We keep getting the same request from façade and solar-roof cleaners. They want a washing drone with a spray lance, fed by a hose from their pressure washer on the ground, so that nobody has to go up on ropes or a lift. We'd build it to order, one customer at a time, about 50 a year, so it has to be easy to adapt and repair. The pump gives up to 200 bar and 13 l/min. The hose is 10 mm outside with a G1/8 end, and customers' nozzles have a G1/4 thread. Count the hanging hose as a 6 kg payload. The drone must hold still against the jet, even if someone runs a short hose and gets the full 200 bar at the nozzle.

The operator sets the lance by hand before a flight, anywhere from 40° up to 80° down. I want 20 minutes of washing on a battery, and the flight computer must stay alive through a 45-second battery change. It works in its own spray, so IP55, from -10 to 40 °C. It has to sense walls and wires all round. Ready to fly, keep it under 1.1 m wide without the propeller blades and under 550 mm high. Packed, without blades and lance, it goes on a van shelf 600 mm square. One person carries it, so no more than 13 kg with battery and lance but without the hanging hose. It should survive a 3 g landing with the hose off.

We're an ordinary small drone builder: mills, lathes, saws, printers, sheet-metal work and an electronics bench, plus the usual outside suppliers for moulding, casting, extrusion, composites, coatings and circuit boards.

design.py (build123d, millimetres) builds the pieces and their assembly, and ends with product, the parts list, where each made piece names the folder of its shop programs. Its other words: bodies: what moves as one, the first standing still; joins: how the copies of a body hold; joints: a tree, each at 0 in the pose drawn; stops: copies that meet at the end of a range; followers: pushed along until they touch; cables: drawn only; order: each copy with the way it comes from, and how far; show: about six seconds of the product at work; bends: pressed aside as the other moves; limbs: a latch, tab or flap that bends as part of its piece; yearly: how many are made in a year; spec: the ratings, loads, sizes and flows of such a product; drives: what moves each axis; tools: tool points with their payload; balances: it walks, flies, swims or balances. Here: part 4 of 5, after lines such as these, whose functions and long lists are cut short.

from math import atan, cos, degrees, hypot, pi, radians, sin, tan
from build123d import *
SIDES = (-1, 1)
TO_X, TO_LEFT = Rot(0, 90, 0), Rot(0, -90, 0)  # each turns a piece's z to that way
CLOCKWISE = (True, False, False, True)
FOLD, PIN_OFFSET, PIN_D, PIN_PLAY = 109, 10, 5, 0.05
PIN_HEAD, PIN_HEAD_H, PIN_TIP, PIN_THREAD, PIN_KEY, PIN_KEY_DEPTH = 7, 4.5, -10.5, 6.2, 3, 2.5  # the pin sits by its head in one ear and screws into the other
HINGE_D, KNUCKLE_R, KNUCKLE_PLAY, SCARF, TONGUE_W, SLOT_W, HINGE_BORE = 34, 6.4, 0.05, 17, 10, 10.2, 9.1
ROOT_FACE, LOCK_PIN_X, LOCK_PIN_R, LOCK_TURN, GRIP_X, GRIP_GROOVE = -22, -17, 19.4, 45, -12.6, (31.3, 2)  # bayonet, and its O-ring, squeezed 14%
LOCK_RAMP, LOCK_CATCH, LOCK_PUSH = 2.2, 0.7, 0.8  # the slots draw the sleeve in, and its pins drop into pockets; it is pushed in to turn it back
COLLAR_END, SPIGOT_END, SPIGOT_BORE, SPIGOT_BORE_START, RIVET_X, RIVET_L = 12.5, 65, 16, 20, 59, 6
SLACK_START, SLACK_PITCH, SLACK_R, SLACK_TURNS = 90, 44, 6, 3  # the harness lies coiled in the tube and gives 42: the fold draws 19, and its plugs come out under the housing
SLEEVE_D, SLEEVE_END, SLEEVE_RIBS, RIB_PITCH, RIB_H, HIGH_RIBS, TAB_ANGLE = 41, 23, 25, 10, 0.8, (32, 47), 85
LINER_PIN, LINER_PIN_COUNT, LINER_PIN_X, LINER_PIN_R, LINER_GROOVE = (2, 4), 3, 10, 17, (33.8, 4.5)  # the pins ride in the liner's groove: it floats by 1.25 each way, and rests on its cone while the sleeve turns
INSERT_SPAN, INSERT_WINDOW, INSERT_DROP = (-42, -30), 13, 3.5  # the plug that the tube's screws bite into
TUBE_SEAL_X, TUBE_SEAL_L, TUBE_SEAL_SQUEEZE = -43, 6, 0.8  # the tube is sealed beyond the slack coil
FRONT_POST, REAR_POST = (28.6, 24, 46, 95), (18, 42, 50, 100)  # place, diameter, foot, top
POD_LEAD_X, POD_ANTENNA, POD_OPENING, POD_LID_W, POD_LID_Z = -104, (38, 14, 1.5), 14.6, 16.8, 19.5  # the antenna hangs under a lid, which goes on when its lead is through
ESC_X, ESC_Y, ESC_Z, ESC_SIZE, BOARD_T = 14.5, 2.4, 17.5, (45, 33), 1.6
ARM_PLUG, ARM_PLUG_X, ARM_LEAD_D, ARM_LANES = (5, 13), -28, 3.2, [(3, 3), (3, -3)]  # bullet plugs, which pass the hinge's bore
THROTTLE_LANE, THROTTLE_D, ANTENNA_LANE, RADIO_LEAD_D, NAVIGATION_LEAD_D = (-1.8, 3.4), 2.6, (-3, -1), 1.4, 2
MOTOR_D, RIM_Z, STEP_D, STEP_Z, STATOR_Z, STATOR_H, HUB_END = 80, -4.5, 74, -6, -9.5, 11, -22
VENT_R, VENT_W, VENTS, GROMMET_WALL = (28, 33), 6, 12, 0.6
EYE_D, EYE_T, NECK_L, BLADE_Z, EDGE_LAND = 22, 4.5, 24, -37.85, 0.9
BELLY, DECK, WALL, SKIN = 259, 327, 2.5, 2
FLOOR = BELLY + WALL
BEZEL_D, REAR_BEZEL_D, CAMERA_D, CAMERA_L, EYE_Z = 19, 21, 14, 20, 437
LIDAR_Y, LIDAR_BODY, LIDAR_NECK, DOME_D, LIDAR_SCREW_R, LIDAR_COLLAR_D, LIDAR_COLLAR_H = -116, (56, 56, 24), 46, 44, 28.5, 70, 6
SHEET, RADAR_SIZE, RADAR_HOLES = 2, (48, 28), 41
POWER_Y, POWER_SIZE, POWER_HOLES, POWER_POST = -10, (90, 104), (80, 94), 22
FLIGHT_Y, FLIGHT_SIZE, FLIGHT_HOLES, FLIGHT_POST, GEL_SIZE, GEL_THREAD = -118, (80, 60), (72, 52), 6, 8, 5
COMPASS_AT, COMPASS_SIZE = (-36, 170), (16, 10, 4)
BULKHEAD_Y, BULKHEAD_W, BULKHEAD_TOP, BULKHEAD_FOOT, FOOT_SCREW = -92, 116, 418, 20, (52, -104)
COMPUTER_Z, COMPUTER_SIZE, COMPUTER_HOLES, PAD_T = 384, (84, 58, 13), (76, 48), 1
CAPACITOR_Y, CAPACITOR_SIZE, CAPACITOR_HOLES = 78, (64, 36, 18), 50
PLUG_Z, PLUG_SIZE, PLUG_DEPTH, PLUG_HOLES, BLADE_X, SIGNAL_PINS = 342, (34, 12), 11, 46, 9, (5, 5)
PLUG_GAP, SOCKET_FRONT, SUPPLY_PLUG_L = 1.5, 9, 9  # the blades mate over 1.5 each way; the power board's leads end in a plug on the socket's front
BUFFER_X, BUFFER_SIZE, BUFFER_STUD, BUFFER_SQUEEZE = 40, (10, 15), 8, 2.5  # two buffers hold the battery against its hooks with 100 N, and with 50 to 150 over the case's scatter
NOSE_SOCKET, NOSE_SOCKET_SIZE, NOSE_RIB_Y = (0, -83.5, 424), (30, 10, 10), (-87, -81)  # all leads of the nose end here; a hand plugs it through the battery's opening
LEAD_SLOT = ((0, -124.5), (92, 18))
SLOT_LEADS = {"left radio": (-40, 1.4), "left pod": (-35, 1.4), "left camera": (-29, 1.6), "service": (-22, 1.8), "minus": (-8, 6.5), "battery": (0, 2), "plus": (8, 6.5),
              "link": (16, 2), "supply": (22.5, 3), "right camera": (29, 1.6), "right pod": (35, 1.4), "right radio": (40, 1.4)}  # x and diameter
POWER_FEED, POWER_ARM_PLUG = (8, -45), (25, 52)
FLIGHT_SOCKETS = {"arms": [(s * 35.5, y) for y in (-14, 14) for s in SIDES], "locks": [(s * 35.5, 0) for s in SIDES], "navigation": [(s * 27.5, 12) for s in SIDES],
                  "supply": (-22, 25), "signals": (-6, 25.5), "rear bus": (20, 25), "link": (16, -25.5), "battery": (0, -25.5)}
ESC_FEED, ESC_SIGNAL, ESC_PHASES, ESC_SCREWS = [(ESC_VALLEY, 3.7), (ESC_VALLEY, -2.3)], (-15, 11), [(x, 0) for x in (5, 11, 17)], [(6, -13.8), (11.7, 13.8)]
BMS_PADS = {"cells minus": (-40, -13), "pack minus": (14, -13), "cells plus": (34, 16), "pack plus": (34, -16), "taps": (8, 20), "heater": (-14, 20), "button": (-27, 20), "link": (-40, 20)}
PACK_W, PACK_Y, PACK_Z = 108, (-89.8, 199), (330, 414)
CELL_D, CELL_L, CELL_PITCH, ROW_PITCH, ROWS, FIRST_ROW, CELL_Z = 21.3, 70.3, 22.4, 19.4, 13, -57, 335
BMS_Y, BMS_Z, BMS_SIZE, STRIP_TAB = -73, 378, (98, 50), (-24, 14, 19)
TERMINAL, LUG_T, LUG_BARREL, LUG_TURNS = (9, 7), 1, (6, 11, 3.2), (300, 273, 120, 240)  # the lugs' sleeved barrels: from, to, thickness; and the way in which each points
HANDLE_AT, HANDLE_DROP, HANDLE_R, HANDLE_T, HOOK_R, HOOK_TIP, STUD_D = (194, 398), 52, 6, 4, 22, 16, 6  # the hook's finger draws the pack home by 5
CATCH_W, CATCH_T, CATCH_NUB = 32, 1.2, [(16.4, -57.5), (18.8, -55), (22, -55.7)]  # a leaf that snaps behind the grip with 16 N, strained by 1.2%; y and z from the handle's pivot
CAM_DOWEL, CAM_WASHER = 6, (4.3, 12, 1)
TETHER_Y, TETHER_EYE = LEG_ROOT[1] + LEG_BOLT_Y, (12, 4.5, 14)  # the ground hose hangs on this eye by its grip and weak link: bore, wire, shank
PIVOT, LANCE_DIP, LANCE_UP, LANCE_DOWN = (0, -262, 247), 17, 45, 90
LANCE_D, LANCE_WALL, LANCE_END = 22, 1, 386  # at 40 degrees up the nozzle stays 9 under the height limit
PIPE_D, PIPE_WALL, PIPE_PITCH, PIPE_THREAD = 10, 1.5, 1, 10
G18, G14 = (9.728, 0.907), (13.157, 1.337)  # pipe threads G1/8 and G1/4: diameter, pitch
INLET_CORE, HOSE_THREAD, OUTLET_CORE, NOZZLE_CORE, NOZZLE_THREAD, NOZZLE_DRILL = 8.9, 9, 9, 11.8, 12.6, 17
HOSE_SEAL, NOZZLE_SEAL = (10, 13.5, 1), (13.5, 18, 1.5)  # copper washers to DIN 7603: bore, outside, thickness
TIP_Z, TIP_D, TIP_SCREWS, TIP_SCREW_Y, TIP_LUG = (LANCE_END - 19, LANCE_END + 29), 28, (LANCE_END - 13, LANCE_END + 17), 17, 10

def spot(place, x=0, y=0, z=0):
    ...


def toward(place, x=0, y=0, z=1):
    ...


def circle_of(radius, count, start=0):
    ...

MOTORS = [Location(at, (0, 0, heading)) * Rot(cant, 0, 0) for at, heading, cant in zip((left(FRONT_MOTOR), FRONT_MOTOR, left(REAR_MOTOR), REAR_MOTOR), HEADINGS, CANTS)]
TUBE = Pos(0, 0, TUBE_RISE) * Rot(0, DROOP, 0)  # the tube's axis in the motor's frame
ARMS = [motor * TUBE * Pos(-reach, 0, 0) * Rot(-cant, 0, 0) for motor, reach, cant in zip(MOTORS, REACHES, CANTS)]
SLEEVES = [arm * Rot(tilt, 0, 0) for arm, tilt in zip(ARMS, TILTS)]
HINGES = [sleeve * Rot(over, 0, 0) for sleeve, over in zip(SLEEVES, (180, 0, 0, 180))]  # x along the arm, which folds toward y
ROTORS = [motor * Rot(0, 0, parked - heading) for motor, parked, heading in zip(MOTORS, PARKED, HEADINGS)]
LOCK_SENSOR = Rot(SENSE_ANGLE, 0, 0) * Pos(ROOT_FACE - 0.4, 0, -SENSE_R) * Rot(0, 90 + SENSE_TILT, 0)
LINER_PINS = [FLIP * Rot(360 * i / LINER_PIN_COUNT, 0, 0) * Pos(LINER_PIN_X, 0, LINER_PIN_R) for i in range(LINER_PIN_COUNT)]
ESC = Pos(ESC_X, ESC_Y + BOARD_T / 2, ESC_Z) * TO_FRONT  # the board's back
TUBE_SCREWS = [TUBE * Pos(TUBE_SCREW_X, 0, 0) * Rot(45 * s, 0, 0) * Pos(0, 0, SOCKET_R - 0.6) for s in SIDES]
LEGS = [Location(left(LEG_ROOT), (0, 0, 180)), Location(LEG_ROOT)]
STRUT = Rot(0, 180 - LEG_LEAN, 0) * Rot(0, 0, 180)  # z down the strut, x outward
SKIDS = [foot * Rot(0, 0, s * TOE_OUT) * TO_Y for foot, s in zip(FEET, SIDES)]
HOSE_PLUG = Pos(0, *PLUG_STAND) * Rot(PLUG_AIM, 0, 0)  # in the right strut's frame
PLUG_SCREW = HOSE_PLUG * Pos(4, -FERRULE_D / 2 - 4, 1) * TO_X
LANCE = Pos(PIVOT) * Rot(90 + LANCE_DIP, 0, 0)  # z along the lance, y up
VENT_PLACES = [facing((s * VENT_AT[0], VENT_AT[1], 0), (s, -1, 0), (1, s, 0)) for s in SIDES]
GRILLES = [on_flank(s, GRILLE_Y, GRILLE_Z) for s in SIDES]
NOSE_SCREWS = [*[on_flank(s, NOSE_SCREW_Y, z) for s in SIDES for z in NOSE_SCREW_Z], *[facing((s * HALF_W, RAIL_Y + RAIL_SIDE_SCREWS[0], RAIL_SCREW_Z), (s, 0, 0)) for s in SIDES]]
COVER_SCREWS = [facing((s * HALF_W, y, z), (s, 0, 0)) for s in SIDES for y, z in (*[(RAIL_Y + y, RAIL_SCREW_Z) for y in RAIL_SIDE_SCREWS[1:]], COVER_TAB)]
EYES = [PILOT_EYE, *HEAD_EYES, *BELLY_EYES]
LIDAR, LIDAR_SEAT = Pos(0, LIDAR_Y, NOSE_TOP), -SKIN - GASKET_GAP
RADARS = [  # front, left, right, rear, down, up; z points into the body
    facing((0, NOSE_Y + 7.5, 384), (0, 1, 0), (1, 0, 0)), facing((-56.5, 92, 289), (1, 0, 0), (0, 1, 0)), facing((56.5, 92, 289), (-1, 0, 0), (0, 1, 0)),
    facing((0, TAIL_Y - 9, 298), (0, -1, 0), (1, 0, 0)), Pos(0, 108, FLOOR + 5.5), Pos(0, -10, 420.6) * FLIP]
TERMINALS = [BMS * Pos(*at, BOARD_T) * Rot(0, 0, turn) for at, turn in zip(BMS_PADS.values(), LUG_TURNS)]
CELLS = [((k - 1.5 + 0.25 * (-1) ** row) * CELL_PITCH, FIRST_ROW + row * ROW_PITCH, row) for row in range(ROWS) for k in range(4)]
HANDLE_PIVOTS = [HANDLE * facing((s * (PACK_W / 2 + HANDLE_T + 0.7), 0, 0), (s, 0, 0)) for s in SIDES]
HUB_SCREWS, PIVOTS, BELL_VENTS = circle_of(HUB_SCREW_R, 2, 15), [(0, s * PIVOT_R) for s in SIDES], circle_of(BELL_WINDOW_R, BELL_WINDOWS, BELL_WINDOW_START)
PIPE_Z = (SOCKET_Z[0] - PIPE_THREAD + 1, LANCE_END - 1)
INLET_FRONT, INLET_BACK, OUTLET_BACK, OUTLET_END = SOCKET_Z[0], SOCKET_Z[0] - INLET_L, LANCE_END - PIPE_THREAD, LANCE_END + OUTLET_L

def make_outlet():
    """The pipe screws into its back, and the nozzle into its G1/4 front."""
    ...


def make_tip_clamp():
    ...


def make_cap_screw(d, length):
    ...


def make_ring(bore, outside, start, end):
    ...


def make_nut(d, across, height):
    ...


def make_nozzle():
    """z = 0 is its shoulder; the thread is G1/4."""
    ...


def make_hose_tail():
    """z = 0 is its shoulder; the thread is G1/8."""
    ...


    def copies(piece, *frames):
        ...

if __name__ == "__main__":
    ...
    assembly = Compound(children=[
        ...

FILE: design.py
        LANCE * Pos(0, 0, INLET_BACK) * make_ring(*HOSE_SEAL[:2], -HOSE_SEAL[2], 0),  # Hose washer-1
        LANCE * Pos(0, 0, INLET_BACK - HOSE_SEAL[2]) * make_hose_tail(),  # Hose tail-1
        LANCE * make_outlet(),  # Outlet-1
        LANCE * make_tip_clamp(),  # Tip clamp-1
        *copies(make_cap_screw(3, 14), LANCE, [Pos(TIP_LUG / 2, TIP_SCREW_Y, z) * TO_X for z in TIP_SCREWS]),  # Tip screw
        *copies(make_nut(3, 5.5, 2.4), LANCE, [Pos(-TIP_LUG / 2, TIP_SCREW_Y, z) * TO_LEFT for z in TIP_SCREWS]),  # Tip nut
        LANCE * Pos(0, 0, OUTLET_END) * make_ring(*NOZZLE_SEAL[:2], 0, NOZZLE_SEAL[2]),  # Nozzle washer-1
        LANCE * Pos(0, 0, OUTLET_END + NOZZLE_SEAL[2]) * Rot(0, 0, -12) * make_nozzle(),  # Nozzle-1
    ])


def made(name, material, finish, **more):
    return {name: {"folder": name.lower().replace(" ", "_"), "material": material, "finish": finish, **more}}


def bought(name, what, finish=None, **more):
    return {name: {"bought": what, **({"finish": finish} if finish else {}), **more}}


def tapped(d, pitch, places, z0, z1, male=False):
    return [{"male": male, "d": d, "pitch": pitch, "from": [x, y, z0], "to": [x, y, z1]} for x, y in places]


def n(piece, *numbers):
    """Names of copies: n("Pin", 1, 2), or n("Pin", *range(1, 5))."""
    return [f"{piece}-{k}" for k in numbers]


def every(piece, count):
    return n(piece, *range(1, count + 1))


def share(piece, each, k):
    """The copies that belong to arm or leg k."""
    return n(piece, *range(k * each + 1, (k + 1) * each + 1))


BLACK, GRAPHITE, WHITE, DARK_METAL = "#1c1d20 plastic", "#363a44 plastic", "#e4e8f2 paint", "#1c1d20 anodised aluminium"
MACHINED, BENT, AXIS = "aluminium 6061-T6", "aluminium 5052-H32", [(0, 0)]
PIECES = {
    **made("Lower body", "PA12", GRAPHITE), **made("Nose shell", "PA12", WHITE), **made("Battery cover", "PA12", WHITE),
    **made("Vent screen", "PA12", BLACK), **made("Side grille", "PA12", BLACK), **made("Lens bezel", "PA12", BLACK), **made("Rear bezel", "PA12", GRAPHITE), **made("Lidar collar", "PA12", "#555b66 plastic"),
    **made("Core frame", BENT, "aluminium"), **made("Leg beam", MACHINED, "aluminium"), **made("Deck", BENT, "aluminium"), **made("Deck gasket", "foam", "black foam"), **made("Lidar gasket", "foam", "black foam"), **made("Bulkhead", BENT, "aluminium"),
    **made("Heat sink", "aluminium 6063-T6", DARK_METAL), **made("Air duct", "PA12", BLACK), **made("Battery rail", "PA12", BLACK), **made("Battery sill", "PA12", BLACK),
    **made("Power board", "FR4", "green plastic"), **made("Flight board", "FR4", "green plastic"), **made("Motor board", "FR4", "green plastic"), **made("Battery board", "FR4", "green plastic"),
    **made("Battery case", "PC V0", GRAPHITE), **made("Battery lid", "PC V0", GRAPHITE), **made("Battery hatch", "PC V0", GRAPHITE), **made("Cell holder", "PC V0", BLACK), **made("Battery handle", "PA12", BLACK), **made("Handle pivot", MACHINED, "aluminium"),
    **made("Bus plate", "copper", "copper"), **made("End strip", "copper", "copper"), **made("Fused strip", "copper", "copper"), **made("Floor pad", "foam", "black foam"), **made("Lid pad", "foam", "black foam"), **made("Switch sink", MACHINED, "aluminium"),
    **made("Hinge fork", "aluminium 7075-T6", DARK_METAL, threads=tapped(PIN_D, 0.8, [(0, PIN_OFFSET)], -SLOT_W / 2, PIN_TIP - 1)), **made("Hinge tongue", "aluminium 7075-T6", DARK_METAL),
    **made("Hinge pin", "stainless steel 303", "stainless steel", threads=tapped(PIN_D, 0.8, AXIS, PIN_TIP, PIN_TIP + PIN_THREAD, True)),
    **made("Lock sleeve", "PA12", GRAPHITE), **made("Sleeve liner", "aluminium 7075-T6", DARK_METAL), **made("Tube insert", "PA12", BLACK), **made("Heat spreader", MACHINED, DARK_METAL),
    **made("Front tube", MACHINED, WHITE), **made("Rear tube", MACHINED, WHITE), **made("Arm pod", "PA12", BLACK), **made("Pod lid", "PA12", BLACK),
    **made("Front housing", "PA12", BLACK), **made("Rear housing", "PA12", BLACK), **made("Radio post", "PA12", BLACK), **made("Navigation cap", "PA12", BLACK),
    **made("Front light", "resin", "#ff5a50 plastic", folder="light_lens"), **made("Rear light", "resin", "#58d070 plastic", folder="light_lens"),
    **made("Motor base", MACHINED, DARK_METAL), **made("Motor bell", MACHINED, DARK_METAL), **made("Motor shaft", "stainless steel 303", "stainless steel"), **made("Bearing spacer", MACHINED, "aluminium"),
    **made("Propeller hub", "aluminium 7075-T6", DARK_METAL), **made("Hub cap", BENT, DARK_METAL),
    **made("Clockwise blade", "PA6-GF30", "#c4c9d2 plastic"), **made("Anticlockwise blade", "PA6-GF30", "#c4c9d2 plastic"),

    **made("Leg socket", "PA12", BLACK), **made("Left collar", "PA12", BLACK), **made("Right collar", "PA12", BLACK), **made("Leg lever", "PA12", GRAPHITE), **made("Leg strut", MACHINED, WHITE),
    **made("Left tee", "PA12", BLACK), **made("Right tee", "PA12", BLACK), **made("Skid", MACHINED, "#55585c paint"), **made("Skid cap", "rubber EPDM", "black rubber"), **made("Plug holder", "PA12", BLACK),
    **made("Holder plate", BENT, "aluminium"), **made("Bracket block", MACHINED, "aluminium"), **made("Lance bracket", "aluminium 7075-T6", "aluminium"), **made("Clamp plate", BENT, "aluminium"), **made("Hose saddle", "PA12", BLACK), **made("Saddle cap", "PA12", BLACK),
    **made("Lance socket", MACHINED, "aluminium"), **made("Friction disc", "rubber EPDM", "black rubber"), **made("Lance tube", MACHINED, "#ff5a36 paint"), **made("Tip clamp", "PA12", BLACK),
    **made("Water pipe", "stainless steel 316", "stainless steel", threads=tapped(PIPE_D, PIPE_PITCH, AXIS, PIPE_Z[0], PIPE_Z[0] + PIPE_THREAD, True) + tapped(PIPE_D, PIPE_PITCH, AXIS, PIPE_Z[1], PIPE_Z[1] - PIPE_THREAD, True)),
    **made("Inlet coupling", "stainless steel 316", "stainless steel", threads=tapped(PIPE_D, PIPE_PITCH, AXIS, INLET_FRONT, INLET_FRONT - PIPE_THREAD) + tapped(*G18, AXIS, INLET_BACK, INLET_BACK + HOSE_THREAD)),
    **made("Outlet", "stainless steel 316", "stainless steel", threads=tapped(PIPE_D, PIPE_PITCH, AXIS, OUTLET_BACK, LANCE_END) + tapped(*G14, AXIS, OUTLET_END, OUTLET_END - NOZZLE_THREAD)),

    **bought("Pilot camera", "pilot camera module 1080p, sealed, 5 V 1 W", "#0b0c10 paint", grams=8), **bought("Fisheye camera", "fisheye camera module, sealed, 5 V 1 W", "#0b0c10 paint", grams=8),
    **bought("Lidar", "sealed rotating lidar, 360 degrees, 12 V 7 W", "#1d4a5e paint", grams=190, threads=tapped(3, 0.5, circle_of(LIDAR_SCREW_R, 4, 45), LIDAR_SEAT, LIDAR_SEAT - 8)),
    **bought("Radar", "coated millimetre-wave radar module 5 V 2 W", "green plastic", grams=14), **bought("Range sensor", "time-of-flight range sensor, sealed, 5 V 0.5 W", BLACK, grams=3),
    **bought("Belly lamp", "sealed LED lamp 12 V 3 W", "white plastic", grams=6), **bought("Service port", "USB-C panel socket, IP67 when open", BLACK, grams=4),
    **bought("Port", "M12 panel socket, 5 poles, A-coded, 60 V 4 A, IP67", BLACK, grams=6, threads=tapped(12, 1, AXIS, 0, -6)), **bought("Port cap", "sealing cap M12", BLACK, grams=1, threads=tapped(12, 1, AXIS, 0, -5, True)),
    **bought("Vent plug", "membrane vent plug 12 mm, IP67, which bursts at 0.3 bar", BLACK, grams=1), **bought("Compass", "potted three-axis magnetometer with CAN, 5 V 0.1 W", BLACK, grams=2),
    **bought("Nose socket", "sealed keyed hybrid connector, 40 ways, fixed half", BLACK, grams=5), **bought("Nose plug", "sealed keyed hybrid connector, 40 ways, latching half with a tap for one sensor", BLACK, grams=5),
    **bought("Gel mount", "silicone gel mount 8 x 8, with M3 stud and thread", "blue plastic", grams=1, threads=tapped(3, 0.5, AXIS, 0, -GEL_THREAD, True) + tapped(3, 0.5, AXIS, GEL_SIZE, GEL_SIZE - GEL_THREAD)),
    **bought("Hold-up capacitor", "supercapacitor module 12 V 8 F, with balancer and 0.5 A charge limiter", "blue plastic", grams=55, threads=tapped(3, 0.5, [(s * CAPACITOR_HOLES / 2, 0) for s in SIDES], 0, -8)),
    **bought("Battery socket", "blade connector 60 V 150 A with four signal pins, aircraft half, with a sealed socket at its back", BLACK, grams=20, threads=tapped(3, 0.5, [(s * PLUG_HOLES / 2, 0) for s in SIDES], SHEET, SHEET + 5)),
    **bought("Battery plug", "blade receptacle 60 V 150 A with four signal contacts, battery half, its contacts floating by 1", BLACK, grams=16),
    **bought("Supply plug", "keyed latching plug 60 V 150 A with four signal contacts, its leads potted to IP67", BLACK, grams=12),
    **bought("Battery buffer", "rubber buffer 10 across with M3 x 8 stud, 15 free, 50 N at 12.5", "black rubber", material="rubber EPDM", grams=3, threads=tapped(3, 0.5, AXIS, 0, -BUFFER_STUD, True)),
    **bought("Pack terminal", "solder-in screw terminal M4, 9 x 7, 150 A peak", "brass", material="brass C360", grams=3.3, threads=tapped(4, 0.7, AXIS, TERMINAL[1], 1)),
    **bought("Braid lug", "tinned lug M4, crimped on flat braid of 10 mm2", "copper", material="copper", grams=1.5),
    **bought("Cell ring", "adhesive insulating ring for 21700, fish paper 21 x 11 x 0.5", "#4f7a5a plastic", grams=0.1),
    **bought("Vision computer", "sealed vision and radio computer module 12 V 20 W", "aluminium", grams=110), **bought("Thermal pad", "thermal pad 68 x 54 x 1", "grey rubber", material="silicone", grams=9),
    **bought("Gap pad", "soft insulating thermal pad 15 x 6 x 1, 6 W/m K", "grey rubber", material="silicone", grams=0.3),
    **bought("Capacitor bed", "bead of neutral-cure silicone adhesive", "white rubber", material="silicone", grams=0.3),
    **bought("Switch pad", "insulating thermal pad 30 x 22 x 1", "grey rubber", material="silicone", grams=2), **bought("Wall pad", "thermal pad of graphite over foam, 28 x 20 x 7, for sliding contact", "grey rubber", material="foam", grams=1.5),
    **bought("Bulk capacitor", "low-impedance electrolytic capacitor 220 uF 80 V, 10 x 25", "#202848 plastic", grams=3), **bought("Arm plug", "sleeved pair of bullet plugs 3.5 mm, 60 V 50 A", BLACK, grams=1.5),
    **bought("Insulating tape", "adhesive aramid paper 14 x 0.3", "#d8c890 plastic", grams=1),
    **bought("Fan", "fan 50 x 50 x 15, IP55, 12 V 2 W", BLACK, grams=25),
    **bought("Cell", "lithium-ion cell 21700, 3.7 V 5.06 Ah", "#3f8f6a plastic", material="steel", grams=70),
    **bought("Cell heater", "silicone heater mat 48 V 60 W with thermostat and thermal fuse", "orange rubber", material="silicone", grams=10),
    **bought("Power button", "sealed push button 12 mm, with four charge lamps", "grey plastic", grams=3), **bought("Lock sensor", "omnipolar Hall switch 4 mm, 5 V, on at 30 mT", BLACK, grams=1),
    **bought("Pod antenna", "flat antenna 0.9 GHz", "green plastic", grams=2), **bought("Radio antenna", "dipole antenna 2.4 and 5.8 GHz", BLACK, grams=5), **bought("Navigation antenna", "helical GNSS antenna with receiver, 5 V 0.4 W", "white plastic", grams=18),
    **bought("Stator", "frameless outrunner motor 6811, 24N28P, 110 rpm/V, 48 V 1500 W", "copper", grams=140), **bought("Magnet ring", "frameless outrunner motor 6811, 24N28P, 110 rpm/V, 48 V 1500 W", "steel", grams=70),
    **bought("Bearing outer ring", "stainless ball bearing 6900-2RS, 10 x 22 x 6", "stainless steel", grams=6), **bought("Bearing inner ring", "stainless ball bearing 6900-2RS, 10 x 22 x 6", "stainless steel", grams=3),
    **bought("Blade spring", "wave washer 8.4 x 16 x 0.2, 60 N at 0.6", "stainless steel", material="stainless spring steel 301", grams=0.3),
    **bought("Handle spring", "wave washer 6.4 x 12 x 0.15, 30 N at 0.6", "stainless steel", material="stainless spring steel 301", grams=0.1),
    **bought("Fold spring", "two opposed sets of three nested disc springs DIN 2093 A 10 x 5.2 x 0.5, 3.5 free, 910 N at 3.15", "stainless steel", material="stainless spring steel 301", grams=1.4),
    **bought("Lock spring", "crest-to-crest wave spring for bore 35 and shaft 27, 9 free, 60 N at 3, solid at 1.1", "stainless steel", material="stainless spring steel 301", grams=2.5),
    **bought("Fold washer", "friction washer 5.2 x 10 x 1, ground to 0.02", "#b08850 plastic", material="phenolic laminate", grams=0.1),
    **bought("Leg lock", "knurled thumb screw M4 x 14", "#26272a blackened stainless steel", material="stainless steel 304", grams=6, threads=tapped(4, 0.7, AXIS, 0, -14, True)),
    **bought("Lever nut", "cross dowel M4, 6 x 12", "#26272a blackened stainless steel", material="stainless steel 304", grams=2, threads=tapped(4, 0.7, AXIS, -CAM_DOWEL / 2, CAM_DOWEL / 2)),
    **bought("Cam washer", "large washer ISO 7093, 4.3 x 12 x 1", "#26272a blackened stainless steel", material="stainless steel 304", grams=0.8),
    **bought("Tether eye", "eye bolt M5 x 14, eye 12, working load 500 N", "stainless steel", material="stainless steel 316", grams=11, threads=tapped(5, 0.8, AXIS, 0, -TETHER_EYE[2], True)),
    **bought("Pivot washer", "large washer ISO 7093, 5.3 x 15 x 1.2", "stainless steel", material="stainless steel 304", grams=1.5),
    **bought("Hose washer", "copper washer DIN 7603 A 10 x 13.5 x 1", "copper", material="copper", grams=0.6), **bought("Nozzle washer", "copper washer DIN 7603 A 13.5 x 18 x 1.5", "copper", material="copper", grams=1.5),
    **bought("Slot grommet", "split cable entry seal 92 x 18 for 2 sheet, 12 leads, IP65", "black rubber", material="rubber EPDM", grams=8),
    **bought("Lead grommet", "oval sleeve grommet 11 x 6", "black rubber", material="rubber EPDM", grams=0.2),
    **bought("Fork grommet", "split cable grommet 18 x 9 x 6", "black rubber", material="rubber EPDM", grams=1), **bought("Tongue grommet", "split cable grommet 16 x 9 x 6", "black rubber", material="rubber EPDM", grams=1),
    **bought("Front seal", "split cable seal 25.6 x 6 for a bore of 24 and leads of 3.2, 3.2, 2.6 and 1.4, IP65", "black rubber", material="rubber EPDM", grams=3),
    **bought("Rear seal", "split cable seal 25.6 x 6 for a bore of 24 and leads of 3.2, 3.2, 2.6 and 2, IP65", "black rubber", material="rubber EPDM", grams=3),
    **bought("Hose strap", "hook-and-loop strap 15 wide", "black fabric", material="fabric", grams=2),
    **bought("Hose plug", "quick-coupling plug 1/4 in, crimped on hose DN5, 350 bar", "stainless steel", material="stainless steel 316", grams=34),
    **bought("Hose tail", "hose tail G1/8, crimped on hose DN5, 350 bar", "stainless steel", material="stainless steel 316", grams=17, threads=tapped(*G18, AXIS, 0, 8, True)),
    **bought("Nozzle", "flat-jet nozzle G1/4, 30 degrees, orifice 1.4, 13 l/min at 100 bar", "stainless steel", material="stainless steel 316", grams=62, threads=tapped(*G14, AXIS, 0, -12, True)),
    **{name: {"bought": what} for what, names in {
        "ORING 31x1.5": ["Lock ring"], "MAGNET 3x2": ["Lock magnet"], "INSERT M4x8": ["Motor insert", "Collar insert"],
        "CLINCH M4": ["Frame nut"], "CLINCH M3": ["Deck nut"], "STANDOFF M3x22": ["Power standoff"], "STANDOFF M3x6": ["Flight standoff"],
        "ISO2338 2x4": ["Liner pin"], "ISO2338 3x6": ["Tube pin"], "ISO2338 3x10": ["Lock pin"], "ROD M5x25": ["Pivot stud"],
        "ISO7089 M6": ["Shaft washer"], "ISO7089 M4": ["Leg washer"], "NYLON M8": ["Blade washer"],
        "DIN315 M5": ["Wing nut"], "DIN315 M4": ["Saddle nut"], "ISO4017 M4x30": ["Saddle bolt"], "ISO4032 M4": ["Accessory nut"], "ISO4032 M3": ["Tip nut"], "ISO10511 M3": ["Buffer nut"],
        "ISO7380 M3x6": ["Board screw", "Bulkhead screw", "Socket screw"], "ISO7380 M3x8": ["Capacitor screw"], "ISO7380 M3x10": ["Lidar screw"], "ISO7380 M3x20": ["Sink screw"],
        "ISO7380 M4x6": ["Terminal screw"], "ISO7380 M4x10": ["Fork screw"], "ISO7380 M4x12": ["Blade screw"], "ISO7380 M4x18": ["Hub screw"], "ISO7380 M6x10": ["Shaft screw"],
        "ISO4762 M2x6": ["Controller screw"], "ISO4762 M3x10": ["Spreader screw"], "ISO4762 M3x14": ["Tip screw"], "ISO4762 M4x8": ["Accessory screw"], "ISO4762 M4x10": ["Holder screw"], "ISO4762 M4x12": ["Motor screw"], "ISO4762 M4x20": ["Leg screw", "Saddle screw", "Collar screw"],
        "ISO4762 M4x25": ["Block screw"], "ISO4762 M5x16": ["Bracket screw"],
        "TAPPING 2.2x6.5": ["Radar screw"], "TAPPING 2.9x9.5": ["Tube screw", "Nose screw", "Cover screw", "Deck screw", "Lid screw", "Plug screw"],
        "TAPPING 2.9x13": ["Duct screw", "Tee screw", "Handle screw"], "TAPPING 2.9x22": ["Fan screw"], "TAPPING 2.9x25": ["Rail screw"]}.items() for name in names},
}
for piece in PIECES.values():  # all fasteners stand in spray
    if piece.get("bought", "").startswith(("ISO", "DIN", "ROD", "TAPPING", "CLINCH", "STANDOFF")):
        piece.update(material="stainless steel 304", finish="stainless steel")
for dark in ("Nose screw", "Cover screw", "Tube screw", "Fork screw", "Hub screw", "Blade screw", "Collar screw", "Lidar screw", "Saddle bolt", "Saddle nut"):
    PIECES[dark]["finish"] = "#26272a blackened stainless steel"

BODIES, JOINS, JOINTS, STOPS, DRIVES, ORDER = {"frame": ["Lower body-1"]}, [], [], [], [], []
X, Y, Z = [1, 0, 0], [0, 1, 0], [0, 0, 1]


def back(way):
    return [-v for v in way]


def put(names, way=None, travel=30, **more):
    return {"put": [names] if isinstance(names, str) else names, **({"from": way, "travel": travel} if way else {}), **more}


def singly(names, places, travel=20, way=1):
    """A step for each copy, along its own axis."""
    return [put(name, toward(place, 0, 0, way), travel) for name, place in zip(names, places)]


def join(how, host, *others):
    JOINS.extend([other, host, how] for other in others)


def locked(screws, hosts):
    JOINS.extend([screw_, host, "glue"] for screw_, host in zip(screws, hosts))


# Arms, from the fold out to the blades
CORNERS = ("front left", "front right", "rear left", "rear right")
SLEEVE_TRAVEL = RIVET_X - 1.5 - SLEEVE_END
ARM_STEPS = []
for k, corner in enumerate(CORNERS):
    motor, rotor, hinge, front = MOTORS[k], ROTORS[k], HINGES[k], k < 2
    own = {piece: f"{piece}-{k + 1}" for piece in PIECES}
    end = {piece: f"{piece}-{k % 2 + 1}" for piece in PIECES}
    arm, seal, shell, cap, antenna, lens = (end[p] for p in (("Front tube", "Front seal", "Front housing", "Radio post", "Radio antenna", "Front light") if front else
                                                             ("Rear tube", "Rear seal", "Rear housing", "Navigation cap", "Navigation antenna", "Rear light")))
    pod = [end["Arm pod"], end["Pod lid"], end["Pod antenna"]] * front
    blades = share("Clockwise blade" if CLOCKWISE[k] else "Anticlockwise blade", 2, k // 2)
    outer, inner = share("Bearing outer ring", 2, k), share("Bearing inner ring", 2, k)
    magnets, cans, plugs, board_screws = (share(piece, 2, k) for piece in ("Lock magnet", "Bulk capacitor", "Arm plug", "Controller screw"))
    liner_pins = share("Liner pin", LINER_PIN_COUNT, k)
    up, down, out, off_board = toward(motor), toward(motor, 0, 0, -1), toward(hinge, 1, 0, 0), toward(motor * ESC)
    BODIES[f"{corner} arm"] = [arm, seal, shell, cap, antenna, lens, *pod, *outer, *share("Tube screw", 2, k), *share("Motor insert", 4, k), *share("Motor screw", 4, k), *cans, *plugs, *board_screws,
                               *[own[p] for p in ("Hinge tongue", "Fold spring", "Fold washer", "Tongue grommet", "Tube pin", "Tube insert", "Motor board", "Heat spreader", "Spreader screw", "Gap pad", "Motor base",
                                                  "Capacitor bed", "Lead grommet", "Stator")]]
    BODIES[f"{corner} sleeve"] = [own["Lock sleeve"], own["Sleeve liner"], own["Lock spring"], *liner_pins, *magnets]
    BODIES[f"{corner} rotor"] = [*[own[p] for p in ("Motor bell", "Magnet ring", "Motor shaft", "Bearing spacer", "Shaft washer", "Shaft screw", "Propeller hub", "Hub cap")], *inner,
                                 *[name for p in ("Hub screw", "Blade screw", "Blade washer", "Blade spring") for name in share(p, 2, k)]]
    join("glue", "Lower body-1", own["Hinge fork"], own["Lock sensor"])
    join("press", own["Hinge fork"], own["Fork grommet"], *share("Lock pin", 2, k))
    join("press", own["Hinge tongue"], own["Tube pin"], own["Tongue grommet"])
    join("glue", own["Lock sleeve"], *liner_pins, *magnets)
    join("press", arm, seal)
    join("glue", arm, own["Hinge tongue"], own["Tube insert"], shell, *pod[:1])
    join("glue", shell, cap, antenna, lens)
    join("press", shell, *share("Motor insert", 4, k))
    join("press", own["Motor base"], *outer)
    join("glue", own["Motor base"], own["Stator"], own["Lead grommet"], own["Heat spreader"])
    join("glue", own["Heat spreader"], own["Gap pad"])
    join("glue", own["Capacitor bed"], own["Motor board"], *cans)
    join("solder", own["Motor board"], *cans)
    join("glue", own["Motor bell"], own["Magnet ring"])
    join("press", own["Motor shaft"], own["Motor bell"])
    locked([own["Shaft screw"], own["Fork screw"], own["Hinge pin"], *board_screws, *share("Hub screw", 2, k), *share("Blade screw", 2, k), *share("Motor screw", 4, k)],
           [own["Motor shaft"], *[own["Hinge fork"]] * 2, *[own["Heat spreader"]] * 2, *[own["Motor bell"]] * 2, *[own["Propeller hub"]] * 2, *share("Motor insert", 4, k)])
    if front:
        join("glue", end["Pod lid"], end["Arm pod"], end["Pod antenna"])
    JOINTS += [
        {"name": f"{corner} fold", "type": "hinge", "on": "frame", "moves": f"{corner} arm", "at": spot(hinge, 0, PIN_OFFSET), "axis": toward(hinge), "range": [0, FOLD],
         "after": {f"{corner} lock.turn": LOCK_TURN, f"{corner} lock.slide": SLEEVE_TRAVEL, **({f"{corner} rotor": 60} if k == 1 else {})}, "holds_by": [own["Sleeve liner"], own["Hinge fork"]]},
        {"name": f"{corner} lock", "type": "turn-slide", "on": f"{corner} arm", "moves": f"{corner} sleeve", "at": spot(hinge), "axis": out,
         "range": {"turn": [0, LOCK_TURN], "slide": [-LOCK_PUSH, SLEEVE_TRAVEL]}, "after": {f"{corner} lock.slide": -LOCK_PUSH, f"{corner} lock.turn": LOCK_TURN}, "holds_by": [own["Lock sleeve"], share("Lock pin", 2, k)[0]]},
        {"name": f"{corner} rotor", "type": "hinge", "on": f"{corner} arm", "moves": f"{corner} rotor", "at": spot(motor), "axis": down if CLOCKWISE[k] else up}]
    STOPS += [{"joint": f"{corner} fold", "at": at_, "between": [own["Hinge tongue"], own["Hinge fork"]]} for at_ in (0, FOLD)]
    STOPS += [{"joint": f"{corner} lock.slide", "at": at_, "between": [own["Lock sleeve"], other]} for at_, other in ((-LOCK_PUSH, "Lower body-1"), (SLEEVE_TRAVEL, own["Tube pin"]))]
    STOPS += [{"joint": f"{corner} lock.turn", "at": at_, "between": [own["Lock sleeve"], share("Lock pin", 2, k)[0]]} for at_ in (0, LOCK_TURN)]
    DRIVES.append({"joint": f"{corner} rotor", "by": [own["Stator"], own["Magnet ring"]], "rated": 1.6, "peak": 3.0, "speed": 27000, "brake": False})
    for j, (name, pivot) in enumerate(zip(blades, PIVOTS)):
        joint = f"{corner} blade {j + 1}"
        BODIES[joint] = [name]
        JOINTS.append({"name": joint, "type": "hinge", "on": f"{corner} rotor", "moves": joint, "at": spot(rotor, *pivot, BLADE_Z), "axis": up if j else down, "range": [0, 180],
                       "holds_by": [share("Blade spring", 2, k)[j], name]})
        STOPS += [{"joint": joint, "at": at_, "between": [name, own["Propeller hub"]]} for at_ in (0, 180)]
    ORDER += [
        {"group": f"{corner} bell", "steps": [put(own["Motor bell"]), put(own["Motor shaft"], down), put(own["Magnet ring"], up)]},
        {"group": f"{corner} controller", "steps": [put(own["Motor board"]), put(own["Capacitor bed"], off_board), *[put(can, off_board) for can in cans]]},
        # The supply's leads are soldered and trimmed before the capacitors go on, and the phase leads before the controller is screwed to its spreader.
        # The harness is drawn out under the housing and plugged in, and then the unit goes up
        {"group": f"{corner} motor", "steps": [put(own["Motor base"]), put(own["Lead grommet"], up), put([outer[0], inner[0]], down), put(own["Bearing spacer"], up), put([outer[1], inner[1]], up),
                                               put(own["Heat spreader"], up), put(own["Spreader screw"], down), put(own["Stator"], down), put(f"@{corner} bell", down), put(own["Shaft washer"], up), put(own["Shaft screw"], up),
                                               put(own["Gap pad"], off_board), put(f"@{corner} controller", off_board), put(board_screws, off_board)]},
        {"group": f"{corner} housing", "steps": [put(shell), put(share("Motor insert", 4, k), down), put(lens, toward(motor, 1, 0, 0)), put(antenna, up), put(cap, up, 55)]},
        {"group": f"{corner} sleeve", "steps": [put(own["Lock sleeve"]), put(own["Lock spring"], back(out), 45), put(own["Sleeve liner"], back(out), 40),
                                                *singly(liner_pins, [SLEEVES[k] * place for place in LINER_PINS]), put(magnets, back(out))]},
        *[{"group": f"{corner} pod lid", "steps": [put(end["Pod lid"]), put(end["Pod antenna"], toward(motor * TUBE, 0, 0, -1))]}] * front,
        {"group": f"{corner} arm", "steps": [
            put(own["Hinge tongue"]), put(own["Fold spring"], toward(hinge)), put(own["Fold washer"], toward(hinge, 0, 0, -1)),
            put(own["Hinge fork"], back(out)), put(own["Hinge pin"], toward(hinge)), put(own["Fork grommet"], back(out)), put(own["Tongue grommet"], out),
            put(own["Lock ring"], back(out), 45), put(share("Lock pin", 2, k)[0], toward(hinge)),
            put(share("Lock pin", 2, k)[1], toward(hinge, 0, 0, -1)), put(arm, out, 55), put(seal, out, 45), put(own["Tube insert"], out, 40),
            put(f"@{corner} sleeve", out, 400, turn={"at": spot(hinge), "axis": out, "angle": LOCK_TURN}), put(own["Tube pin"], toward(SLEEVES[k], 0, 0, -1)),
            *[put(end["Arm pod"], out, 130), put(f"@{corner} pod lid", toward(motor * TUBE))] * front, *[put(plug, out) for plug in plugs], put(f"@{corner} housing", out, 45),
            *singly(share("Tube screw", 2, k), [motor * place for place in TUBE_SCREWS]), put(f"@{corner} motor", down, 40), put(share("Motor screw", 4, k), down, 40)]}]
    ARM_STEPS.append([put(own["Lock sensor"], toward(SLEEVES[k] * LOCK_SENSOR)), put(f"@{corner} arm", out, 40), put(own["Fork screw"], toward(hinge, 0, 1, 0)),
                      put(own["Propeller hub"], down), put(share("Blade washer", 2, k), down), *[put(name, down, 40) for name in (blades[::-1] if CLOCKWISE[k] else blades)], put(share("Blade spring", 2, k), down), put(own["Hub cap"], down),
                      put(share("Hub screw", 2, k) + share("Blade screw", 2, k), down)])

# Body
BEZELS = [*every("Lens bezel", 3), *every("Rear bezel", 2), *n("Lens bezel", 4, 5)]
join("glue", "Nose shell-1", *every("Vent screen", 2), *every("Side grille", 2), *BEZELS[:5], "Range sensor-1", "Nose socket-1")
join("glue", "Lower body-1", *BEZELS[5:], "Range sensor-2", *every("Belly lamp", 2), *every("Port", 4), "Service port-1", "Vent plug-1", "Compass-1")
join("snap", "Nose socket-1", "Nose plug-1")
join("snap", "Battery socket-1", "Supply plug-1")
CAMERAS = ["Pilot camera-1", *every("Fisheye camera", 6)]
JOINS += [[camera, bezel, "glue"] for camera, bezel in zip(CAMERAS, BEZELS)]
join("press", "Core frame-1", *every("Frame nut", 6), *every("Power standoff", 4), *every("Flight standoff", 4))
join("press", "Deck-1", *every("Deck nut", 2))
join("snap", "Deck-1", "Slot grommet-1")
join("glue", "Deck-1", *every("Battery sill", 2))
join("glue", "Bulkhead-1", "Wall pad-1")
join("glue", "Heat sink-1", "Thermal pad-1")


def radar_steps(k, travel=12):
    board_in = {"put": ["Radar-4"], "path": [[0, -3, 0], [0, 0, 70]]} if k == 3 else put(f"Radar-{k + 1}", toward(RADARS[k]), travel)  # the rear one drops in behind the cross frame
    return [board_in, put(share("Radar screw", 2, k), toward(RADARS[k]), travel)]


def eye_steps(*which):
    return [step for k in which for step in (put(BEZELS[k], toward(EYES[k])), put(CAMERAS[k], toward(EYES[k])))]


ORDER += [
    {"group": "core", "steps": [put("Core frame-1"), put(every("Frame nut", 6), Z), put(every("Power standoff", 4) + every("Flight standoff", 4), back(Z))]},
    {"group": "deck", "steps": [put("Deck-1"), put(every("Deck nut", 2), back(Z)), put(every("Battery sill", 2), Z), put("Hold-up capacitor-1", back(Z)), put(every("Capacitor screw", 2), Z)]},
    {"group": "bulkhead", "steps": [put("Bulkhead-1"), put("Battery socket-1", back(Y)), put(every("Socket screw", 2), Y), put("Vision computer-1", back(Y)), put("Thermal pad-1", back(Y)), put("Heat sink-1", back(Y)), put(every("Sink screw", 4), Y),
                                    put("Wall pad-1", Y), put(every("Battery buffer", 2), Y), put(every("Buffer nut", 2), back(Y))]},
    {"group": "duct", "steps": [put("Air duct-1"), put("Fan-1", back(Y)), put(every("Fan screw", 4), back(Y))]},
    {"group": "nose", "steps": [put("Nose shell-1"), *singly(every("Vent screen", 2), VENT_PLACES, 10, -1), *singly(every("Side grille", 2), GRILLES), *radar_steps(0), put("Lidar gasket-1", back(Z), 130), put("Lidar-1", back(Z), 160),
                                put("Lidar collar-1", Z, 40), put(every("Lidar screw", 4), Z), put("Range sensor-1", Z), *eye_steps(0, 1, 2, 3, 4), {"put": ["Nose socket-1"], "path": [[0, 8, 0], [0, 0, -12], [0, 50, 0]]}]},
    {"group": "cover", "steps": [put("Battery cover-1"), *radar_steps(5, 110)]}]

# Battery
CELL_NAMES, STRIPS = every("Cell", len(CELLS)), ["End strip-1", *every("Bus plate", ROWS - 1), "Fused strip-1"]
RINGS, PACK_TERMINALS, LUGS, TERMINAL_SCREWS = every("Cell ring", len(CELLS)), *(every(piece, 4) for piece in ("Pack terminal", "Braid lug", "Terminal screw"))
BODIES["battery"] = ["Battery case-1", "Battery lid-1", "Battery hatch-1", *every("Lid screw", 4), *CELL_NAMES, *RINGS, *every("Cell holder", 2), *STRIPS, "Floor pad-1", *every("Lid pad", 2), "Cell heater-1", "Battery board-1",
                     *PACK_TERMINALS, *LUGS, *TERMINAL_SCREWS, "Battery plug-1", "Power button-1", "Vent plug-2", "Switch sink-1", "Switch pad-1", "Insulating tape-1", *[name for p in ("Handle spring", "Handle pivot", "Handle screw") for name in every(p, 2)]]
BODIES["handle"] = ["Battery handle-1"]
for name, ring, (_, _, row) in zip(CELL_NAMES, RINGS, CELLS):
    join("glue", name, ring, *every("Cell holder", 2))
    join("weld", name, *STRIPS[row:row + 2])
join("glue", "Battery case-1", "Floor pad-1", "Battery plug-1", "Power button-1", "Battery board-1", "Vent plug-2", "Battery hatch-1")
join("glue", "Switch sink-1", "Switch pad-1", "Battery hatch-1")
join("solder", "Battery board-1", *PACK_TERMINALS)
locked(TERMINAL_SCREWS, PACK_TERMINALS)
join("glue", "Battery lid-1", "Battery case-1", *every("Lid pad", 2))  # the rim is sealed and held all round
join("glue", "Bus plate-5", "Cell heater-1", "Insulating tape-1")
join("glue", "Floor pad-1", *STRIPS[0::2])
JOINTS += [{"name": "battery", "type": "slide", "on": "frame", "moves": "battery", "at": [0, PACK_Y[1], PACK_Z[0]], "axis": Y, "range": [-PLUG_GAP, 200], "comes_out": True, "after": {"handle": 90}, "holds_by": ["Battery handle-1", "Battery cover-1"]},
           {"name": "handle", "type": "hinge", "on": "battery", "moves": "handle", "at": [0, *HANDLE_AT], "axis": X, "range": [0, 90], "holds_by": ["Handle spring-1", "Battery handle-1"]}]
CATCH_ROOT = [0, PACK_Y[1], HANDLE_AT[1] + CATCH_NUB[0][1] - CATCH_T / 2]
LIMBS = [{"name": "catch", "of": "Battery case-1", "box": [[-CATCH_W, PACK_Y[1], CATCH_ROOT[2] - 3], [CATCH_W, PACK_Y[1] + 20, CATCH_ROOT[2] + 5]], "at": CATCH_ROOT, "axis": back(X), "range": [0, 6]}]
BENDS = [[buffer, "Battery case-1"] for buffer in every("Battery buffer", 2)]
FOLLOWERS = [{"joint": "catch", "between": ["catch", "Battery handle-1"], "toward": -1}]
STOPS += [{"joint": "battery", "at": -PLUG_GAP, "between": ["Battery plug-1", "Battery socket-1"]}, {"joint": "handle", "at": 0, "between": ["Battery handle-1", "Battery cover-1"]},
          {"joint": "handle", "at": 90, "between": ["Battery handle-1", "Battery case-1"]}]
ORDER += [
    {"group": "cells", "steps": [put("Cell holder-1"), put(CELL_NAMES, Z, 20), put("Cell holder-2", Z),
                                 *[put([ring for ring, (_, _, row) in zip(RINGS, CELLS) if row % 2 == odd], way) for odd, way in enumerate((Z, back(Z)))],
                                 put(STRIPS[0::2], back(Z)), put(STRIPS[1::2], Z), put(["Cell heater-1", "Insulating tape-1"], Z)]},
    {"group": "hatch", "steps": [put("Battery hatch-1"), put("Switch sink-1", Y), put("Switch pad-1", Y)]},
    {"group": "battery board", "steps": [put("Battery board-1"), put(PACK_TERMINALS, back(Y))]},
    # The braids come on plug and strips, with their lugs sleeved; each is screwed on through the hatch's opening, the cells' plus last
    {"group": "battery", "steps": [put("Battery case-1"), put("Battery plug-1", back(Y)), put(["Power button-1", "Vent plug-2"], Y), put("Floor pad-1", Z, 90), put("@cells", Z, 90), put("@battery board", Z, 70),
                                   *[step for k in (1, 3, 0, 2) for step in ({"put": [LUGS[k]], "path": [[0, -1, 0], [0, 0, 70]]}, put(TERMINAL_SCREWS[k], back(Y)))],
                                   put("@hatch", back(Y)), put(every("Lid pad", 2), Z), put("Battery lid-1", Z), put(every("Lid screw", 4), Z)]}]

# Legs
LEG_STEPS = []
for k, (side, tee) in enumerate((("left", "Left tee-1"), ("right", "Right tee-1"))):
    own = {piece: f"{piece}-{k + 1}" for piece in PIECES}
    collar = f"{side.title()} collar-1"
    strut = LEGS[k] * STRUT
    outward, aft = toward(strut, 1, 0, 0), toward(strut, 0, -SIDES[k], 0)
    join("press", collar, own["Collar insert"])
    join("clamp", collar, own["Leg socket"], own["Leg strut"])
    locked([own["Collar screw"]], [own["Lever nut"]])
    join("glue", tee, own["Leg strut"], own["Skid"])
    join("press", own["Skid"], *share("Skid cap", 2, k))
    ORDER += [{"group": f"{side} leg", "steps": [put(tee), put(own["Skid"], toward(SKIDS[k]), 200), put(share("Skid cap", 2, k)[0], toward(SKIDS[k], 0, 0, -1)), put(share("Skid cap", 2, k)[1], toward(SKIDS[k])),
                                                 put(own["Leg strut"], toward(strut, 0, 0, -1), 50), put(own["Tee screw"], toward(strut, -1, 0, 0))]},
              {"group": f"{side} lever", "steps": [put(own["Leg lever"]), put(own["Lever nut"], back(aft))]},
              {"group": f"{side} collar", "steps": [put(collar), put(own["Collar insert"], aft), put(own["Cam washer"], outward), put(f"@{side} lever", outward), put(own["Collar screw"], back(outward))]}]
    LEG_STEPS += [put(f"@{side} collar", toward(strut)), put(f"@{side} leg", toward(strut), 90), put(own["Leg lock"], aft)]

locked([*every("Leg screw", 8), "Tether eye-1"], [*every("Leg beam", 2) * 4, "Leg beam-2"])

# Lance
AHEAD = toward(LANCE)
BODIES["lance"] = [*[f"{p}-1" for p in ("Lance socket", "Clamp plate", "Pivot stud", "Pivot washer", "Wing nut", "Lance tube", "Water pipe", "Inlet coupling", "Hose washer", "Hose tail", "Outlet", "Tip clamp", "Nozzle washer", "Nozzle")],
                   *every("Friction disc", 2), *every("Tip screw", 2), *every("Tip nut", 2)]
join("glue", "Lance socket-1", "Lance tube-1", "Pivot stud-1")
locked([*every("Holder screw", 4), *every("Block screw", 2), *every("Bracket screw", 2), "Saddle screw-1", *every("Tip screw", 2)], [*every("Frame nut", 6), *["Bracket block-1"] * 3, *every("Tip nut", 2)])
join("glue", "Water pipe-1", "Inlet coupling-1", "Outlet-1")  # thread sealant
join("clamp", "Tip clamp-1", "Lance tube-1", "Outlet-1")
join("tie", "Leg strut-2", *every("Hose strap", 2))
join("tie", "Plug holder-1", *every("Hose strap", 2))
join("clamp", "Plug holder-1", "Hose plug-1")
LANCE_RANGE = [-LANCE_UP - LANCE_DIP, LANCE_DOWN - LANCE_DIP]
JOINTS.append({"name": "lance", "type": "hinge", "on": "frame", "moves": "lance", "at": list(PIVOT), "axis": X, "range": LANCE_RANGE, "holds_by": ["Friction disc-1", "Lance bracket-1"], "lifted": True})
STOPS += [{"joint": "lance", "at": at_, "between": ["Lance socket-1", "Lance bracket-1"]} for at_ in LANCE_RANGE]
ORDER += [
    {"group": "lance", "steps": [put("Lance socket-1"), put("Pivot stud-1", back(X)), put("Friction disc-1", back(X)), put("Lance tube-1", AHEAD), put("Water pipe-1", back(AHEAD), 520),
                                 put("Inlet coupling-1", back(AHEAD)), put("Outlet-1", AHEAD), put("Tip clamp-1", AHEAD, 60), put(every("Tip screw", 2), X), put(every("Tip nut", 2), back(X)),
                                 put("Hose washer-1", back(AHEAD)), put("Hose tail-1", back(AHEAD)), put("Nozzle washer-1", AHEAD), put("Nozzle-1", AHEAD)]},
    put("Lower body-1"), {"put": ["Compass-1"], "path": [[0, 0, 9], [-COMPASS_AT[0], 0, 0], [0, 0, 80]]}, *eye_steps(5, 6),
    put(["Range sensor-2", *every("Belly lamp", 2), *every("Port", 4), "Service port-1", "Vent plug-1"], back(Z)), put(every("Port cap", 4), back(Z)), *[step for k in (1, 2, 3, 4) for step in radar_steps(k)],
    put("@core", Z, 80), put(every("Leg beam", 2), Z, 80), put(every("Leg socket", 2), back(Z)), put(every("Leg washer", 8), back(Z)), put(every("Leg screw", 8), back(Z)),
    put("Tether eye-1", back(Z)), put(every("Gel mount", 4), Z, 70), put(["Power board-1", "Flight board-1"], Z, 70), put(every("Board screw", 8), Z, 70), *[step for steps in ARM_STEPS for step in steps[:3]],
    # The supply's leads are soldered to the power board on the bench. The capacitor is plugged in with the deck on edge; all plugs pass the open slot, and its split seal goes in last
    put("Deck gasket-1", Z, 50), put("@deck", Z, 50), put(every("Deck screw", 2), Z), put(every("Battery rail", 2), Z), put(every("Rail screw", 6), Z),
    put("@bulkhead", Z), put(every("Bulkhead screw", 2), Z), put("Supply plug-1", back(Y), 45), {"put": ["Slot grommet-1"], "path": [[0, 0, 5], [0, -70, 0]]}, put("@duct", Z, 100), put(every("Duct screw", 2), Z),
    put("@nose", Z, 110), *singly(every("Nose screw", 6), NOSE_SCREWS), {"put": ["Nose plug-1"], "path": [[0, 8, 0], [0, 0, -12], [0, 50, 0]]}, put("@cover", Z, 60), *singly(every("Cover screw", 8), COVER_SCREWS),
    *LEG_STEPS, *[step for steps in ARM_STEPS for step in steps[3:]],
    {"group": "holder", "steps": [put("Holder plate-1"), put(every("Accessory screw", 2), back(Z)), put(every("Accessory nut", 2), Z)]},
    put("@holder", back(Z)), put(every("Holder screw", 4), back(Z)), put("Bracket block-1", back(Z)), put(every("Block screw", 2), back(Z)),
    {"group": "saddle", "steps": [put("Hose saddle-1"), put("Saddle bolt-1", Z)]}, put("@saddle", back(Z)), put("Saddle screw-1", back(Z), 40), put("Lance bracket-1", back(X), 15), put(every("Bracket screw", 2), back(X)),
    put("@lance", X), put("Friction disc-2", back(X)), put("Clamp plate-1", back(X)), put("Pivot washer-1", back(X)), put("Wing nut-1", back(X)), put("Saddle cap-1", back(Z)), put("Saddle nut-1", back(Z)),
    {"group": "hose plug", "steps": [put("Plug holder-1"), put("Hose plug-1", toward(LEGS[1] * STRUT * HOSE_PLUG), 40), put("Plug screw-1", toward(LEGS[1] * STRUT * PLUG_SCREW))]},
    put("@hose plug", Y), put(every("Hose strap", 2), in_place="wound"), put("@battery", Y, 300),
    *singly(every("Handle spring", 2), HANDLE_PIVOTS), put("Battery handle-1", Y, 60, turn={"at": [0, *HANDLE_AT], "axis": X, "angle": 60}),
    *singly(every("Handle pivot", 2), HANDLE_PIVOTS), *singly(every("Handle screw", 2), HANDLE_PIVOTS)]

# Rails
#   48 V, 150 A peak: 13 x 4 cells, through two 80 A fuses, the battery board's main switch (the power button, the stop), the blade connector, a plug and 10 mm2 leads to the power board
#   48 V, 35 A peak each: power board, by a 40 A fuse, an XT60 plug, 2.5 mm2 leads and bullet plugs, to each motor board, which measures and limits the current;
#       from there three 2.5 mm2 phase leads to the stator. No brake, no encoder; over 58 V it lets its rotor coast, and gives nothing back
#   48 V, 2.5 A each, fused: power board to the four M12 payload ports, each dead until a payload's plug ties its fifth pin to 0 V
#   48 V, 1.3 A, fused: from behind the main switch to the cells' heater
#   48 V to each of the power board's two converters: by a fuse, diodes that block the way back, and a 100 V limiter that keeps a surge under 62 V
#   12 V, 3.5 A of 5: one converter on the power board; to the computer, and from it to lidar, fan, cameras, the front and upper radars and the upper range sensor
#   12 V, 2 A of 5: a second converter; to flight board and lamps, and by a diode to the capacitor
#   11.7 V, 334 J, fused: the capacitor, to the computer's rail alone. In a 45 s battery change flight controller and sleeping computer take 4.6 W, for which it lasts 72 s; all else is dead
#   5 V, 0.4 A of 2, and 3.3 V: on the flight board, from either 12 V rail; only to its controller and sensors, and by resettable fuses to the lock sensors and the GNSS receivers
#   5 V, 1.7 A of 5: a fused converter of its own on the flight board; by a 3 A plug to four radars, the lower range sensor and the compass
#   12 V for the gate drivers and the navigation light's six LEDs: made on each motor board
# Signals
#   flight board: throttle to each motor board, and speed, current and temperature back; one input for each lock sensor; a CAN line for the sensors and one for the payloads;
#       serial lines to the two GNSS receivers, to the computer, and to the battery, which reports charge, cells and temperatures and warns before it trips; the pack's voltage
#   computer: seven cameras, lidar, two radars, a range sensor, fan, four antennas and the service port
CABLES = []
RED, DARK, GREY = "red rubber", "black rubber", "grey rubber"
DOWNWARD, POWER_TOP, FLIGHT_TOP = back(Z), FLOOR + POWER_POST + BOARD_T, FLOOR + FLIGHT_POST + GEL_SIZE + BOARD_T


def cable(d, finish, *points, body="frame"):
    """Points are (x, y, z), with a direction after it at ends and clamps; a body's name stands before its first point."""
    through_ = []
    for point in points:
        if isinstance(point, str):
            body = point
        else:
            through_.append([body, *map(list, point)] if len(point) == 2 else [body, list(point)])
    CABLES.append({"d": d, "finish": finish, "through": through_})


def on_power(xy, rise=0):
    return (xy[0], POWER_Y + xy[1], POWER_TOP + rise)


def on_flight(xy, rise=5):
    return (xy[0], FLIGHT_Y + xy[1], FLIGHT_TOP + rise)


def on_battery_board(name, off=0):
    return (BMS_PADS[name][0], BMS_Y - BOARD_T - off, BMS_Z + BMS_PADS[name][1])


def on_lug(name, way=1):
    place = dict(zip(BMS_PADS, TERMINALS))[name]
    return spot(place, LUG_BARREL[1], 0, TERMINAL[1] + LUG_BARREL[2] / 2), toward(place, way, 0, 0)


COMPUTER_Y, COMPUTER_FOOT, COMPUTER_HEAD = BULKHEAD_Y - SHEET - COMPUTER_SIZE[2] / 2, COMPUTER_Z - COMPUTER_SIZE[1] / 2, COMPUTER_Z + COMPUTER_SIZE[1] / 2
NOSE_SOCKET_Y, NOSE_PLUG_Y, NOSE_SOCKET_SIDE = NOSE_SOCKET[1] + 6, NOSE_SOCKET[1] + NOSE_SOCKET_SIZE[2] + 6, NOSE_SOCKET_SIZE[0] / 2


def in_slot(name, way=Z):
    return (SLOT_LEADS[name][0], LEAD_SLOT[0][1], DECK - SHEET / 2), way


def up_to_computer(name):
    x = SLOT_LEADS[name][0]
    return [in_slot(name), (x, -112.5, 341), ((x, COMPUTER_Y, COMPUTER_FOOT), Z)]


def down_from_computer(name):
    x = SLOT_LEADS[name][0]
    return [((x, COMPUTER_Y, COMPUTER_FOOT), DOWNWARD), (x, -112.5, 341), in_slot(name, DOWNWARD)]


def under_slot(name):
    """From the stern up into the deck's seal."""
    x = SLOT_LEADS[name][0]
    return [(x, -106, 309), (x, -119.5, 314), *up_to_computer(name)]


def into_nose_socket(x):
    """Down into its top."""
    return [(x + 2 * x / abs(x), NOSE_SOCKET_Y, 435), ((x, NOSE_SOCKET_Y, NOSE_SOCKET[2] + NOSE_SOCKET_SIZE[1] / 2), DOWNWARD)]


def from_eye(k):
    return (spot(EYES[k], z=-CAMERA_L - (2.5 if k == 0 else 0.5)), toward(EYES[k], 0, 0, -1))


def from_radar(k, x=0):
    return (spot(RADARS[k], x, 0, 4.5), toward(RADARS[k]))


BEFORE_SEAL = TUBE_SEAL_X - TUBE_SEAL_L - 3
for k, corner in enumerate(CORNERS):
    s, front, motor, arm, body = SIDES[k % 2], k < 2, MOTORS[k], ARMS[k], f"{corner} arm"
    drop, fore, side = (3, -1, corner.split()[1]) if front else (13, 1, None)

    def along_arm(y, z, lane, ends=(BEFORE_SEAL, INSERT_SPAN[1])):
        """From inside the body, through fork and fold, round the slack coil and through the tube's seal and insert, where lane is its y and z."""
        coil = [spot(arm, SLACK_START + SLACK_PITCH * q / 4, y + SLACK_R * cos(q * pi / 2), z - SLACK_R * sin(q * pi / 2)) for q in range(4 * SLACK_TURNS + 1)]
        return [spot(arm, -76, y, z - drop), spot(arm, -52, y, z - 0.6), spot(arm, -26, y, z), spot(arm, -14, y, z), body, spot(arm, 14, y, z), spot(arm, 26, y, z), spot(arm, 62, y, z),
                *coil, *[(spot(motor * TUBE, x, lane[0], lane[1] - INSERT_DROP), toward(motor * TUBE, 1, 0, 0)) for x in ends]]

    def behind_board(x, z, off):
        return spot(motor, ESC_X + x, ESC_Y + BOARD_T / 2 + off, ESC_Z + z), toward(motor, 1, 0, 0)

    for finish, pole, pad, lane in zip((RED, DARK), (1, -1), ESC_FEED, ARM_LANES):
        plug = on_power((s * POWER_ARM_PLUG[0] + pole * fore * 3.6, fore * POWER_ARM_PLUG[1]), 4)
        cable(ARM_LEAD_D, finish, (plug, [0, fore, 0]), (plug[0], plug[1] + fore * 30, 294 + 2 * pole), *([(s * 29, -126, 294 + 2 * pole)] if front else [(s * 36, 112, 299 + 2 * pole)]),
              *along_arm(-1, 2.6 * pole, lane, (BEFORE_SEAL, ARM_PLUG_X, ARM_PLUG_X + ARM_PLUG[1])), behind_board(pad[0] - 7, pad[1] + 1.5, 3.8)[0], behind_board(*pad, ARM_LEAD_D / 2))
    socket = on_flight(FLIGHT_SOCKETS["arms"][k])
    cable(THROTTLE_D, GREY, (socket, Z), *([(s * 38, -137, 291)] if front else [(s * 38, -99, 298), (s * 46, -66, 311), (s * 48, 40, 311), (s * 44, 104, 306)]),
          *along_arm(3, 0, THROTTLE_LANE), behind_board(ESC_SIGNAL[0] - 2.5, ESC_SIGNAL[1], 2.2))
    post = FRONT_POST if front else REAR_POST
    start = ([*down_from_computer(f"{side} radio"), (s * 40, -131, 308)] if front else
             [(on_flight(FLIGHT_SOCKETS["navigation"][k % 2]), Z), (s * 31, -100, 300), (s * 44, -70, 317), (s * 50, 40, 318), (s * 46, 104, 311)])
    cable(RADIO_LEAD_D if front else NAVIGATION_LEAD_D, DARK, *start, *along_arm(2, 2.8, ANTENNA_LANE), spot(motor, -12, -3.5, 31.5), spot(motor, post[0] - 10, -3.5, 33), (spot(motor, post[0], 0, post[2] - 2), toward(motor)))
    if front:
        cable(RADIO_LEAD_D, DARK, *down_from_computer(f"{side} pod"), (s * 35, -131, 306), *along_arm(2, -2.8, None, ()),
              spot(motor * TUBE, POD_LEAD_X - 16, 1, 5), spot(motor * TUBE, POD_LEAD_X, 0, 12.5), (spot(motor * TUBE, POD_LEAD_X + 14, 0, POD_LID_Z - POD_ANTENNA[2] - RADIO_LEAD_D / 2), toward(motor * TUBE, 1, 0, 0)))
    for j, (x, z) in enumerate(ESC_PHASES):
        lane = sum(VENT_R) / 2 + 3.2 * (j - 1)
        cable(3.2, DARK, (spot(motor, ESC_X + x, -0.1, ESC_Z + z), toward(motor, lane - ESC_X - x, 0, -9)), *[(spot(motor, lane, 0, level), toward(motor, 0, 0, -1)) for level in (0, STATOR_Z + 2.2)], body=body)
    sensor = SLEEVES[k] * LOCK_SENSOR
    cable(1.4, GREY, (spot(sensor, z=-10), toward(sensor, 0, 0, -1)), spot(sensor, z=-35), spot(sensor, z=-60),
          *([(s * 44, -130, 288), (s * 38, -121, 289)] if front else [(s * 42, 100, 300), (s * 49, 40, 304), (s * 47, -66, 304), (s * 41, -108, 297)]), (on_flight(FLIGHT_SOCKETS["locks"][k % 2]), DOWNWARD))

SUPPLY_Y = BULKHEAD_Y - SOCKET_FRONT - SUPPLY_PLUG_L
